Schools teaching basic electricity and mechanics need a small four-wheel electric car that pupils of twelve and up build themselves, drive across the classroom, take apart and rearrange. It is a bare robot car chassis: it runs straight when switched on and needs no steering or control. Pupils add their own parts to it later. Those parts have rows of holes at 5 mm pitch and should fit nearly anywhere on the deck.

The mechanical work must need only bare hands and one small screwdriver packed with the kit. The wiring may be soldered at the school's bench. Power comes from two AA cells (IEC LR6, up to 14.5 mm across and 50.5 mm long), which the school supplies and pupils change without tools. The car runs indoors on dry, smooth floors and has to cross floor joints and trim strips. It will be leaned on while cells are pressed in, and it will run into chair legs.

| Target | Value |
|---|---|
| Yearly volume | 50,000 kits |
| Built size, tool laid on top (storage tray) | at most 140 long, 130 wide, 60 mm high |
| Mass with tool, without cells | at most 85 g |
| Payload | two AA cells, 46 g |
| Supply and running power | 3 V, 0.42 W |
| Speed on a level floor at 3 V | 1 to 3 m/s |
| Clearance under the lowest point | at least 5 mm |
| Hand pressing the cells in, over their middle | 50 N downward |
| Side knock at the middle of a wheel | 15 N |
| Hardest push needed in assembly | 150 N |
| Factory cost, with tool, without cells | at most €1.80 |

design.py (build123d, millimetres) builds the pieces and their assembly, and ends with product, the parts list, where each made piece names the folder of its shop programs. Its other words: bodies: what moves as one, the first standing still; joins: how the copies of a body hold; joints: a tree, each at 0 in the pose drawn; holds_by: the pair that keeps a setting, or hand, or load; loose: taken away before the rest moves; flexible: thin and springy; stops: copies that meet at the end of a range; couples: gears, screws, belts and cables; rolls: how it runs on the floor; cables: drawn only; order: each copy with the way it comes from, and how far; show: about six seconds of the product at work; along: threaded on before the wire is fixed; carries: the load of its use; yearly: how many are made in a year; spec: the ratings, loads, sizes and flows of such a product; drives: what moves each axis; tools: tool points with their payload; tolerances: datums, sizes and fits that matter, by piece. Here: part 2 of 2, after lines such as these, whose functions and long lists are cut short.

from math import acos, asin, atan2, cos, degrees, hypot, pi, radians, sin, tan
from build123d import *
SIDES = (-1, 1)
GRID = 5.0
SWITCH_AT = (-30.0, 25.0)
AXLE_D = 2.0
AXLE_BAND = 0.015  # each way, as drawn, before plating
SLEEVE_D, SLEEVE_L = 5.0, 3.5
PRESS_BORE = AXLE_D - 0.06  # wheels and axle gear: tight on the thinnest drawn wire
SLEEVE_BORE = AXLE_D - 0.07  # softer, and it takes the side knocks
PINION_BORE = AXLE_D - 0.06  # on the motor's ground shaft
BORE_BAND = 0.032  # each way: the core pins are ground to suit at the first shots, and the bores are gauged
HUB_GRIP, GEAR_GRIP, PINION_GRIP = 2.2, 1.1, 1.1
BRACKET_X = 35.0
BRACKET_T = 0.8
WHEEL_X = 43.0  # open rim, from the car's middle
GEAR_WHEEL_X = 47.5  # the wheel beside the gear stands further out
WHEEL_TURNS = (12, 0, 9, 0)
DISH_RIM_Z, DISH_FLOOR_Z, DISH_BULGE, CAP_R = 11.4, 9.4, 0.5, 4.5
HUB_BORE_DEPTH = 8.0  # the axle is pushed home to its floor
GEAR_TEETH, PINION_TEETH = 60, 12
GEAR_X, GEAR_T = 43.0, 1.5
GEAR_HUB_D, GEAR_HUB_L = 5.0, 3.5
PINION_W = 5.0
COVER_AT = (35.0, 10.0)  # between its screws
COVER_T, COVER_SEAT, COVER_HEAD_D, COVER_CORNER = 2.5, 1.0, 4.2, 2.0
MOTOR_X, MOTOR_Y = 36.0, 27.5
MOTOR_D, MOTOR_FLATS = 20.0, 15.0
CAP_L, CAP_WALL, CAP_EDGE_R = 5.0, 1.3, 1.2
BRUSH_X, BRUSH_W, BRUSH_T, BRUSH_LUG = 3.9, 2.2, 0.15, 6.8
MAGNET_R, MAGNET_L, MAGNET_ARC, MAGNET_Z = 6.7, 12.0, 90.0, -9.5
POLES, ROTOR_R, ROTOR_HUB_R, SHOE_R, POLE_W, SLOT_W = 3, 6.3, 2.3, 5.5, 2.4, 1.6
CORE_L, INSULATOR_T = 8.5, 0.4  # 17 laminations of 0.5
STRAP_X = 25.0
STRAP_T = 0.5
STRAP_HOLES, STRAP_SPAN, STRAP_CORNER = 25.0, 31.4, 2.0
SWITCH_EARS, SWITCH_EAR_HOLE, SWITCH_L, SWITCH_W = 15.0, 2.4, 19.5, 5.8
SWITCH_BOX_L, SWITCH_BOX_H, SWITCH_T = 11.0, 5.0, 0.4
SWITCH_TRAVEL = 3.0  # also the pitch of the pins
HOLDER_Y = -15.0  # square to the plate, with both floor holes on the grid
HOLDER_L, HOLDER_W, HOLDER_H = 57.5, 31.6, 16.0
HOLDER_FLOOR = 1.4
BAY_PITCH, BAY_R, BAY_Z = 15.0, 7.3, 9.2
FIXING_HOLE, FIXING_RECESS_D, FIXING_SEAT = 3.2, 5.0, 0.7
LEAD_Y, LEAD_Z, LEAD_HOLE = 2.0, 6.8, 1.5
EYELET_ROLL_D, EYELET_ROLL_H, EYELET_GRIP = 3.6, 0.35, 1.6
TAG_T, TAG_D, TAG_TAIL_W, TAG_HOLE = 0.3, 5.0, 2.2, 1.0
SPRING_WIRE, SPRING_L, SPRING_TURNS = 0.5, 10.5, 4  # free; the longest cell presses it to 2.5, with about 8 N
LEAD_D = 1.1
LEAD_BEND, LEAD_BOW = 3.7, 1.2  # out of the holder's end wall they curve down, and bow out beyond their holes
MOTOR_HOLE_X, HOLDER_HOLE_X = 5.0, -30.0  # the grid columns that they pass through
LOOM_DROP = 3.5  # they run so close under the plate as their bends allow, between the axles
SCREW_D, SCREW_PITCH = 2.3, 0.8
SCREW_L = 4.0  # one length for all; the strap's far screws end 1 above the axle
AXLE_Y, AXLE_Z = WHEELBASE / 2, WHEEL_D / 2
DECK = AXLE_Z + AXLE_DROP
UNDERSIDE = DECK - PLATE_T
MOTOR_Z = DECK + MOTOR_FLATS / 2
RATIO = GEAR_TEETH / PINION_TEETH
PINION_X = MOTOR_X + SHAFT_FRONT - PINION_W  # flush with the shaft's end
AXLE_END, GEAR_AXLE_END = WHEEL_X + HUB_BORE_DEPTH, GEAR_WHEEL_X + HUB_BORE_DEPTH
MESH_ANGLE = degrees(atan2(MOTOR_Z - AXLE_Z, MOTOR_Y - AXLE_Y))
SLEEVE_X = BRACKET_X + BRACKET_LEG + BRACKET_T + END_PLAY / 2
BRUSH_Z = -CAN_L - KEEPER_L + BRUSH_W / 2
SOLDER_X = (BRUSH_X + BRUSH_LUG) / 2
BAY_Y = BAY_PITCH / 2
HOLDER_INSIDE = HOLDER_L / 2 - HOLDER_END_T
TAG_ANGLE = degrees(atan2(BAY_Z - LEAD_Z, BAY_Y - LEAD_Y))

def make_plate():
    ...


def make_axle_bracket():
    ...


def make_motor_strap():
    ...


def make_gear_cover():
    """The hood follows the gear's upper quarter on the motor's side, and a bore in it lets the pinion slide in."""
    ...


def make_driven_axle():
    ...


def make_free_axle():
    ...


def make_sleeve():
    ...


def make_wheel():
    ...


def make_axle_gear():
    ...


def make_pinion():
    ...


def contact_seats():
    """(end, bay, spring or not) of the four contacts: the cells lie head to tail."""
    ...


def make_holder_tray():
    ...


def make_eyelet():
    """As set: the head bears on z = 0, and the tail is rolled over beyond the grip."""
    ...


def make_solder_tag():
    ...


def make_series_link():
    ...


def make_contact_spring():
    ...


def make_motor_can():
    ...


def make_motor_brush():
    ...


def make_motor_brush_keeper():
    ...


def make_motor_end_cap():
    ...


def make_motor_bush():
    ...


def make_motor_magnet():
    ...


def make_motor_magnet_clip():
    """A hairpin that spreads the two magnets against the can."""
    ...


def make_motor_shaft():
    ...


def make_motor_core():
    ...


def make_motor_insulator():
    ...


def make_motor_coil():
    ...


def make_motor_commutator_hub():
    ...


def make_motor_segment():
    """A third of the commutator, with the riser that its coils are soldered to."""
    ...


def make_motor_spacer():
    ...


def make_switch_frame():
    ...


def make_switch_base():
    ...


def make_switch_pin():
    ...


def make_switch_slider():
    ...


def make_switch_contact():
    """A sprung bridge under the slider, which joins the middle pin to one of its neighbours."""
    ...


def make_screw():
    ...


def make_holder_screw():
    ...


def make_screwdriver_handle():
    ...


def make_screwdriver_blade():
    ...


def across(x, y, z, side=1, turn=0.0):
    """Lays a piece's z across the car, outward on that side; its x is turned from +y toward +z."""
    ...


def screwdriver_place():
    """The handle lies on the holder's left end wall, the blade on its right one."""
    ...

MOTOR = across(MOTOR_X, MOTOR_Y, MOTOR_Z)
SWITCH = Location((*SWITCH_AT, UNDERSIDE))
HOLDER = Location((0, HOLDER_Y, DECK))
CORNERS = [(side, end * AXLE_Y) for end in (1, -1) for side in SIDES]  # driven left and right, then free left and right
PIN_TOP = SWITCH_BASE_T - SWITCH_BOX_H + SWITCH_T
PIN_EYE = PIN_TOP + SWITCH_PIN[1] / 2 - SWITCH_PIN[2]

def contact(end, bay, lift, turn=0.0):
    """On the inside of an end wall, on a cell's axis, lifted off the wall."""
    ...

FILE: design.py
def eyelet_place(end, bay, spring):
    """A plus contact has its head inside; a spring's eyelet goes in from outside and is rolled over the spring's eye."""
    return contact(end, bay, TAG_T + SPRING_WIRE - EYELET_GRIP) * Rot(180, 0, 0) if spring else contact(end, bay, TAG_T)


if __name__ == "__main__":
    bracket, sleeve, wheel, screw = make_axle_bracket(), make_sleeve(), make_wheel(), make_screw()
    eyelet, tag, spring, pin = make_eyelet(), make_solder_tag(), make_contact_spring(), make_switch_pin()
    magnet, brush, coil, segment, insulator = make_motor_magnet(), make_motor_brush(), make_motor_coil(), make_motor_segment(), make_motor_insulator()
    core_place = MOTOR * Pos(0, 0, MAGNET_Z)
    slider_place = SWITCH * Pos(0, SWITCH_TRAVEL / 2, 0)
    assembly = Compound(children=[
        Location((0, 0, UNDERSIDE)) * make_plate(),  # Plate-1
        *[Location((s * BRACKET_X, y, DECK), (0, 0, 90 - 90 * s)) * bracket for s, y in CORNERS],  # Axle bracket
        *[Location((s * BRACKET_X, y + k * GRID / 2, DECK + BRACKET_T), (0, 0, 30 * k)) * screw for s, y in CORNERS for k in SIDES],  # Screw
        across(0, AXLE_Y, AXLE_Z) * make_driven_axle(),  # Driven axle-1
        across(0, -AXLE_Y, AXLE_Z) * make_free_axle(),  # Free axle-1
        *[across(SLEEVE_X, y, AXLE_Z, s) * sleeve for s, y in CORNERS],  # Sleeve
        *[across(GEAR_WHEEL_X if s > 0 and y > 0 else WHEEL_X, y, AXLE_Z, s, turn - 90) * wheel for (s, y), turn in zip(CORNERS, WHEEL_TURNS)],  # Wheel
        across(GEAR_X, AXLE_Y, AXLE_Z, turn=MESH_ANGLE + 180 / GEAR_TEETH) * make_axle_gear(),  # Axle gear-1
        across(PINION_X, MOTOR_Y, MOTOR_Z, turn=MESH_ANGLE + 180) * make_pinion(),  # Pinion-1
        Location((STRAP_X, MOTOR_Y, DECK)) * make_motor_strap(),  # Motor strap-1
        *[Location((STRAP_X + k * GRID / 2, MOTOR_Y + s * STRAP_HOLES / 2, DECK + STRAP_T), (0, 0, 30 * k)) * screw for s in SIDES for k in SIDES],  # Screw
        MOTOR * make_motor_can(),  # Motor can-1
        MOTOR * make_motor_end_cap(),  # Motor end cap-1
        MOTOR * make_motor_brush_keeper(),  # Motor brush keeper-1
        *[MOTOR * Location((0, 0, BRUSH_Z), (0, turn, 0)) * brush for turn in (0, 180)],  # Motor brush
        MOTOR * make_motor_bush(),  # Motor bush-1
        *[MOTOR * Rot(0, 0, turn) * magnet for turn in (0, 180)],  # Motor magnet
        MOTOR * make_motor_magnet_clip(),  # Motor magnet clip-1
        MOTOR * make_motor_shaft(),  # Motor shaft-1
        core_place * make_motor_core(),  # Motor core-1
        *[core_place * Pos(0, 0, s * (CORE_L + INSULATOR_T) / 2) * insulator for s in SIDES],  # Motor insulator
        *[core_place * Rot(0, 0, k * 360 / POLES) * coil for k in range(POLES)],  # Motor coil
        MOTOR * make_motor_commutator_hub(),  # Motor commutator hub-1
        *[MOTOR * Rot(0, 0, k * 360 / POLES) * segment for k in range(POLES)],  # Motor segment
        MOTOR * make_motor_spacer(),  # Motor spacer-1
        SWITCH * make_switch_frame(),  # Switch frame-1
        SWITCH * make_switch_base(),  # Switch base-1
        *[SWITCH * Pos(0, k * SWITCH_TRAVEL, PIN_TOP) * pin for k in (-1, 0, 1)],  # Switch pin
        slider_place * make_switch_slider(),  # Switch slider-1
        slider_place * make_switch_contact(),  # Switch contact-1
        *[SWITCH * Location((0, s * SWITCH_EARS / 2, -SWITCH_T), (180, 0, 0)) * screw for s in SIDES],  # Screw
        Location((0, 0, DECK)) * make_gear_cover(),  # Gear cover-1
        *[Location((COVER_AT[0], COVER_AT[1] + k * GRID / 2, DECK + COVER_SEAT), (0, 0, 30 * k)) * screw for k in SIDES],  # Screw
        HOLDER * make_holder_tray(),  # Holder tray-1
        HOLDER * Location((0, BAY_Y, FIXING_SEAT), (0, 0, 30)) * make_holder_screw(),  # Holder screw-1
        *[contact(-1, bay, 0, -90 - bay * (90 - TAG_ANGLE)) * tag for bay in SIDES],  # Solder tag
        contact(1, 0, 0) * make_series_link(),  # Series link-1
        *[contact(end, end, TAG_T) * spring for end in SIDES],  # Contact spring
        *[eyelet_place(*seat) * eyelet for seat in contact_seats()],  # Eyelet
        screwdriver_place() * make_screwdriver_handle(),  # Screwdriver handle-1
        screwdriver_place() * make_screwdriver_blade(),  # Screwdriver blade-1
    ])


# ---------------------------------------------------------------- product

MOTOR_NAME = "brushed DC motor, frame 130, 3 V 0.14 A (0.4 A stalled), 5750 rpm"
SWITCH_NAME = "slide switch SS12F15G5, 1P2T, 50 V 0.5 A"
HOLDER_NAME = "open battery holder 2 x AA, 3 V, with leads"
DRIVER_NAME = "cross-head screwdriver PH00, 2 mm blade"
# A winding of 7.5 ohm and 4.4 mN m/A, which draws 0.05 A running free
MOTOR_RATED, MOTOR_STALL, MOTOR_RPM, GEAR_EFFICIENCY = 0.0004, 0.0015, 5750, 0.85  # N m, N m, free speed
STRONGEST_STALL = 0.0035  # N m: gears and fits bear any winding of this frame
CELLS_KG = 0.046
HAND, KNOCK = 50, 15  # N: pressing the cells in; sideways on a wheel
RED = "#a02030"
ALONG_X, UP, DOWN = [1, 0, 0], [0, 0, 1], [0, 0, -1]


def copies(name, count):
    return [f"{name}-{k + 1}" for k in range(count)]


def bought(name, material, finish, grams):
    return {"bought": name, "material": material, "finish": finish, "grams": grams}


def tapping(head, length):
    thread = {"male": True, "d": SCREW_D, "pitch": -SCREW_PITCH, "from": [0, 0, 0], "to": [0, 0, -length]}
    return {"bought": f"tapping screw for plastics {SCREW_D} x {length:g}, cross recess, {head}", "material": "steel", "finish": "nickel", "threads": [thread]}


def gauged(d, band, z):
    return {"features": [{"at": [d / 2, 0, z], "size": [-band, band]}]}


def lead(colour, *points):
    return {"d": LEAD_D, "finish": f"{colour} plastic", "through": [["chassis", list(at), list(way)] for at, way in points]}


def from_motor(side):
    """From a motor lug, over the cap's edge and down through the grid hole behind it."""
    x, y, z = MOTOR_X + BRUSH_Z, MOTOR_Y + side * SOLDER_X, MOTOR_Z + MOTOR_FLATS / 2 + BRUSH_T + LEAD_D / 2
    hole = (MOTOR_HOLE_X, MOTOR_Y + side * GRID)
    return [((x, y, z), (-1, 0, 0)), ((x - CAP_L / 2, y, z), (-1, 0, 0)), ((hole[0], (y + hole[1]) / 2, MOTOR_Z), DOWN), ((*hole, DECK), DOWN), ((*hole, UNDERSIDE), DOWN)]


def to_holder(side):
    """Up through the grid hole beside the holder, and through its end wall to a solder tag."""
    hole, y = (HOLDER_HOLE_X, HOLDER_Y + side * GRID / 2), HOLDER_Y + side * LEAD_Y
    x, z = HOLDER_HOLE_X - LEAD_BOW, DECK + LEAD_Z
    return [((hole[0] + LEAD_BOW / 4, hole[1], UNDERSIDE), (-0.1, 0, 1)), ((hole[0] - LEAD_BOW / 4, hole[1], DECK), (-0.3, 0, 1)), ((x, y, z - LEAD_BEND), UP), ((x + LEAD_BEND, y, z), ALONG_X), ((TAG_T - HOLDER_INSIDE, y, z), ALONG_X)]


def loom(column, row, way):
    """A point of a lead under the plate, in steps of the grid."""
    return (column * GRID, row * GRID, UNDERSIDE - LOOM_DROP), (*way, 0)


def at_switch(pin, way):
    """An end that is hooked through the eye of a switch pin and soldered: -1 is the near pin, 0 the middle one."""
    return (SWITCH_AT[0], SWITCH_AT[1] + pin * SWITCH_TRAVEL, UNDERSIDE + PIN_EYE), (way, 0, 0)


ROTOR = ["Motor shaft-1", "Motor core-1", *copies("Motor insulator", 2), *copies("Motor coil", 3), "Motor commutator hub-1", *copies("Motor segment", 3), "Motor spacer-1"]
STATOR = ["Motor can-1", "Motor end cap-1", "Motor brush keeper-1", *copies("Motor brush", 2), "Motor bush-1", *copies("Motor magnet", 2), "Motor magnet clip-1"]
SLIDER = ["Switch slider-1", "Switch contact-1"]
SWITCH_CASE = ["Switch frame-1", "Switch base-1", *copies("Switch pin", 3)]
SCREWS = copies("Screw", 16)
BRACKET_SCREWS, STRAP_SCREWS, SWITCH_SCREWS, COVER_SCREWS = SCREWS[:8], SCREWS[8:12], SCREWS[12:14], SCREWS[14:]
HOLDER_PARTS = ["Holder tray-1", *copies("Solder tag", 2), "Series link-1", *copies("Contact spring", 2), *copies("Eyelet", 4)]

product = {
    "name": "DIY DC motor car",
    "yearly": 50000,
    "pieces": {
        "Plate": {"folder": "plate", "material": "ABS", "finish": "#2f9bd0 plastic"},
        "Axle bracket": {"folder": "axle_bracket", "material": "steel DC01", "finish": "nickel"},
        "Driven axle": {"folder": "driven_axle", "material": "steel C45", "finish": "nickel"},
        "Free axle": {"folder": "free_axle", "material": "steel C45", "finish": "nickel"},
        "Sleeve": {"folder": "sleeve", "material": "HDPE", "finish": "#e0801a plastic"},
        "Wheel": {"folder": "wheel", "material": "PP", "finish": "#7fcb2f plastic"},
        "Axle gear": {"folder": "axle_gear", "material": "acetal (POM)", "finish": "white plastic"},
        "Pinion": {"folder": "pinion", "material": "acetal (POM)", "finish": "white plastic"},
        "Motor strap": {"folder": "motor_strap", "material": "steel DC01", "finish": "nickel", "flexible": True},
        "Gear cover": {"folder": "gear_cover", "material": "ABS", "finish": "#2f9bd0 plastic"},
        "Screw": tapping("small pan head", SCREW_L),
        "Holder screw": tapping("washer head", SCREW_L),
        "Motor can": bought(MOTOR_NAME, "steel", "zinc steel", 5.5),
        "Motor end cap": bought(MOTOR_NAME, "PA6", "#b0242c plastic", 1.05),
        "Motor brush keeper": bought(MOTOR_NAME, "steel", "zinc steel", 0.05),
        "Motor brush": bought(MOTOR_NAME, "phosphor bronze", "copper", 0.04),
        "Motor bush": bought(MOTOR_NAME, "sintered bronze", "bronze", 0.25),
        "Motor magnet": bought(MOTOR_NAME, "ferrite", "dark grey", 2.05),
        "Motor magnet clip": bought(MOTOR_NAME, "spring steel", "steel", 0.07),
        "Motor shaft": bought(MOTOR_NAME, "steel", "steel", 0.9),
        "Motor core": bought(MOTOR_NAME, "electrical steel M400-50A", "steel", 4.0),
        "Motor insulator": bought(MOTOR_NAME, "PA6", "white plastic", 0.03),
        "Motor coil": bought(MOTOR_NAME, "copper", "copper", 0.55),
        "Motor commutator hub": bought(MOTOR_NAME, "PA6", "white plastic", 0.09),
        "Motor segment": bought(MOTOR_NAME, "copper", "copper", 0.06),
        "Motor spacer": bought(MOTOR_NAME, "brass", "brass", 0.18),
        "Switch frame": bought(SWITCH_NAME, "steel", "nickel", 0.7),
        "Switch base": bought(SWITCH_NAME, "phenolic laminate", "#2a1c14 plastic", 0.07),
        "Switch pin": bought(SWITCH_NAME, "brass", "tin", 0.02),
        "Switch slider": bought(SWITCH_NAME, "acetal (POM)", "black plastic", 0.2),
        "Switch contact": bought(SWITCH_NAME, "phosphor bronze", "bronze", 0.014),
        "Holder tray": bought(HOLDER_NAME, "PP", "black plastic", 4.7),
        "Contact spring": bought(HOLDER_NAME, "spring steel", "nickel", 0.15),
        "Solder tag": bought(HOLDER_NAME, "brass", "tin", 0.06),
        "Series link": bought(HOLDER_NAME, "brass", "tin", 0.1),
        "Eyelet": bought(HOLDER_NAME, "brass", "nickel", 0.12),
        "Screwdriver handle": bought(DRIVER_NAME, "PP", "black plastic", 2.3),
        "Screwdriver blade": bought(DRIVER_NAME, "steel", "nickel", 1.1),
    },
    "bodies": {
        "chassis": ["Plate-1"],
        "driven axle": ["Driven axle-1", "Sleeve-1", "Sleeve-2", "Wheel-1", "Wheel-2", "Axle gear-1"],
        "free axle": ["Free axle-1", "Sleeve-3", "Sleeve-4", "Wheel-3", "Wheel-4"],
        "rotor": [*ROTOR, "Pinion-1"],
        "slider": SLIDER,
        "screwdriver": ["Screwdriver handle-1", "Screwdriver blade-1"],
    },
    # The strap and its four screws clamp the motor to the plate, and friction alone holds it endwise
    "joins": [
        *[[f"{piece}-{k + 1}", "Driven axle-1" if y > 0 else "Free axle-1", "press"] for piece in ("Sleeve", "Wheel") for k, (_, y) in enumerate(CORNERS)],
        ["Axle gear-1", "Driven axle-1", "press"],
        ["Pinion-1", "Motor shaft-1", "press"],
    ],
    "tolerances": {
        "Pinion": gauged(PINION_BORE, BORE_BAND, PINION_W - PINION_GRIP / 2),
        "Axle gear": gauged(PRESS_BORE, BORE_BAND, GEAR_HUB_L - GEAR_GRIP / 2),
        "Wheel": gauged(PRESS_BORE, BORE_BAND, HUB_BORE_DEPTH - HUB_GRIP / 2),
        "Sleeve": gauged(SLEEVE_BORE, BORE_BAND, SLEEVE_L / 2),
        "Driven axle": gauged(AXLE_D, AXLE_BAND, 0),
        "Free axle": gauged(AXLE_D, AXLE_BAND, 0),
    },
    "joints": [
        {"name": "driven axle", "type": "hinge", "on": "chassis", "moves": "driven axle", "at": [0, AXLE_Y, AXLE_Z], "axis": [-1, 0, 0]},
        {"name": "free axle", "type": "hinge", "on": "chassis", "moves": "free axle", "at": [0, -AXLE_Y, AXLE_Z], "axis": [-1, 0, 0]},
        {"name": "motor", "type": "hinge", "on": "chassis", "moves": "rotor", "at": [MOTOR_X, MOTOR_Y, MOTOR_Z], "axis": [-1, 0, 0]},
        {"name": "switch", "type": "slide", "on": "chassis", "moves": "slider", "at": [*SWITCH_AT, UNDERSIDE], "axis": [0, -1, 0], "range": [0, SWITCH_TRAVEL],
         "holds_by": ["Switch slider-1", "Switch frame-1"]},
        # The screwdriver is the kit's tool and no part of the car: it lies on the holder with no guide, and is lifted off
        {"name": "screwdriver", "type": "slide", "on": "chassis", "moves": "screwdriver", "at": [0, HOLDER_Y, DECK + HOLDER_H], "axis": UP, "range": [0, 30], "loose": True},
    ],
    "stops": [{"joint": "switch", "at": at, "between": ["Switch slider-1", "Switch frame-1"]} for at in (0, SWITCH_TRAVEL)],
    "couples": [{"follows": "motor", "drive": "driven axle", "ratio": -RATIO, "between": ["Pinion-1", "Axle gear-1"]}],
    "rolls": {"along": [0, 1, 0], "driven_by": "driven axle",
              "wheels": [["driven axle", "Wheel-1"], ["driven axle", "Wheel-2"], ["free axle", "Wheel-3"], ["free axle", "Wheel-4"]]},
    "drives": [{"joint": "driven axle", "by": ["Motor can-1", "Motor shaft-1"], "rated": MOTOR_RATED * RATIO * GEAR_EFFICIENCY,
                "peak": MOTOR_STALL * RATIO * GEAR_EFFICIENCY, "speed": MOTOR_RPM * 6 / RATIO, "brake": False}],
    "tools": [{"on": "Holder tray-1", "at": [0, HOLDER_Y, DECK + BAY_Z], "payload_kg": CELLS_KG}],
    "carries": [{"on": ["Holder tray-1"], "newtons": CELLS_KG * 9.81}],
    # One rail: 3 V from two AA cells in series, which the user fits and which close the loop; the holder comes empty.
    # 0.14 A running and 0.4 A stalled, within the switch's 0.5 A. Leads of 26 AWG, soldered at both ends; the plate's holes steady them.
    # A resettable fuse, which holds 0.5 A and trips at 1 A, is soldered into the plus lead under the plate; it isn't drawn.
    # Plus tag > red lead with the fuse > switch, near pin; switch, middle pin > red lead > far motor lug; near motor lug > black lead > minus tag.
    # The switch is the only stop
    "cables": [
        lead(RED, at_switch(-1, 1), loom(-4.8, 2.6, (-0.1, -1)), loom(-5.2, 0.5, (-0.2, -1)), loom(-5.7, -1.6, (-0.2, -1)), *to_holder(1)),
        lead(RED, *from_motor(1), loom(0.6, 5.5, (-0.2, -1)), loom(0.5, 3, (0, -1)), loom(-0.4, 2, (-1, 0)), loom(-2.4, 3.6, (-1, 1)), at_switch(0, -1)),
        lead("black", *from_motor(-1), loom(1.8, 3.8, (1, -1)), loom(2.5, 1, (-1, -1)), loom(-5, -3.5, (-1, 0)), *to_holder(-1)),
    ],
    "order": [
        {"put": ["Plate-1"]},
        {"put": copies("Axle bracket", 4), "from": UP, "travel": 15},
        {"put": BRACKET_SCREWS, "from": UP, "travel": 10},
        {"put": ["Gear cover-1"], "from": UP, "travel": 15},
        {"put": COVER_SCREWS, "from": UP, "travel": 10},
        {"put": [*SWITCH_CASE, *SLIDER], "from": DOWN, "travel": 10},
        {"put": SWITCH_SCREWS, "from": DOWN, "travel": 10},
        {"group": "driven axle", "steps": [{"put": ["Driven axle-1"]}, {"put": ["Sleeve-2"], "from": ALONG_X, "travel": 20}, {"put": ["Axle gear-1"], "from": ALONG_X, "travel": 20}]},
        {"put": ["@driven axle"], "from": ALONG_X, "travel": 2 * AXLE_END},
        {"group": "free axle", "steps": [{"put": ["Free axle-1"]}, {"put": ["Sleeve-4"], "from": ALONG_X, "travel": 20}]},
        {"put": ["@free axle"], "from": ALONG_X, "travel": 2 * AXLE_END},
        {"put": ["Sleeve-1", "Sleeve-3"], "from": [-1, 0, 0], "travel": 20},  # pushed up to a slip of card as thick as the end play, which is then drawn out
        {"group": "motor", "steps": [{"put": [*STATOR, *ROTOR]}, {"put": ["Pinion-1"], "from": ALONG_X, "travel": 10}]},
        {"put": ["@motor"], "path": [[-2 * GRID, 0, 0], [0, 0, 30]]},  # the pinion slides into the cover
        {"put": ["Motor strap-1"], "from": UP, "travel": 25},
        {"put": STRAP_SCREWS, "from": UP, "travel": 20},
        {"put": ["Wheel-1", "Wheel-3"], "from": [-1, 0, 0], "travel": 20},
        {"put": ["Wheel-2", "Wheel-4"], "from": ALONG_X, "travel": 20},
        {"put": HOLDER_PARTS, "from": UP, "travel": 25},
        {"put": ["Holder screw-1"], "from": UP, "travel": 25},
        {"put": ["Screwdriver handle-1", "Screwdriver blade-1"], "from": UP, "travel": 20},
    ],
    "show": [
        {"move": {"switch": SWITCH_TRAVEL}, "seconds": 0.8},
        {"move": {"driven axle": 540}, "seconds": 4.4, "steady": True},
        {"move": {"switch": 0}, "seconds": 0.8},
    ],
    "spec": {"grams": 74, "size": [116.5, 124, 52], "volts": 3, "watts": 0.42,
             "loads": [{"joint": "driven axle", "newton_metres": STRONGEST_STALL * RATIO},
                       {"on": "Holder tray-1", "newtons": HAND, "way": DOWN, "at": [0, HOLDER_Y, DECK + HOLDER_FLOOR]},
                       {"on": "Wheel-2", "newtons": KNOCK, "way": [-1, 0, 0], "at": [GEAR_WHEEL_X + DISH_FLOOR_Z, AXLE_Y, AXLE_Z]}]},
}
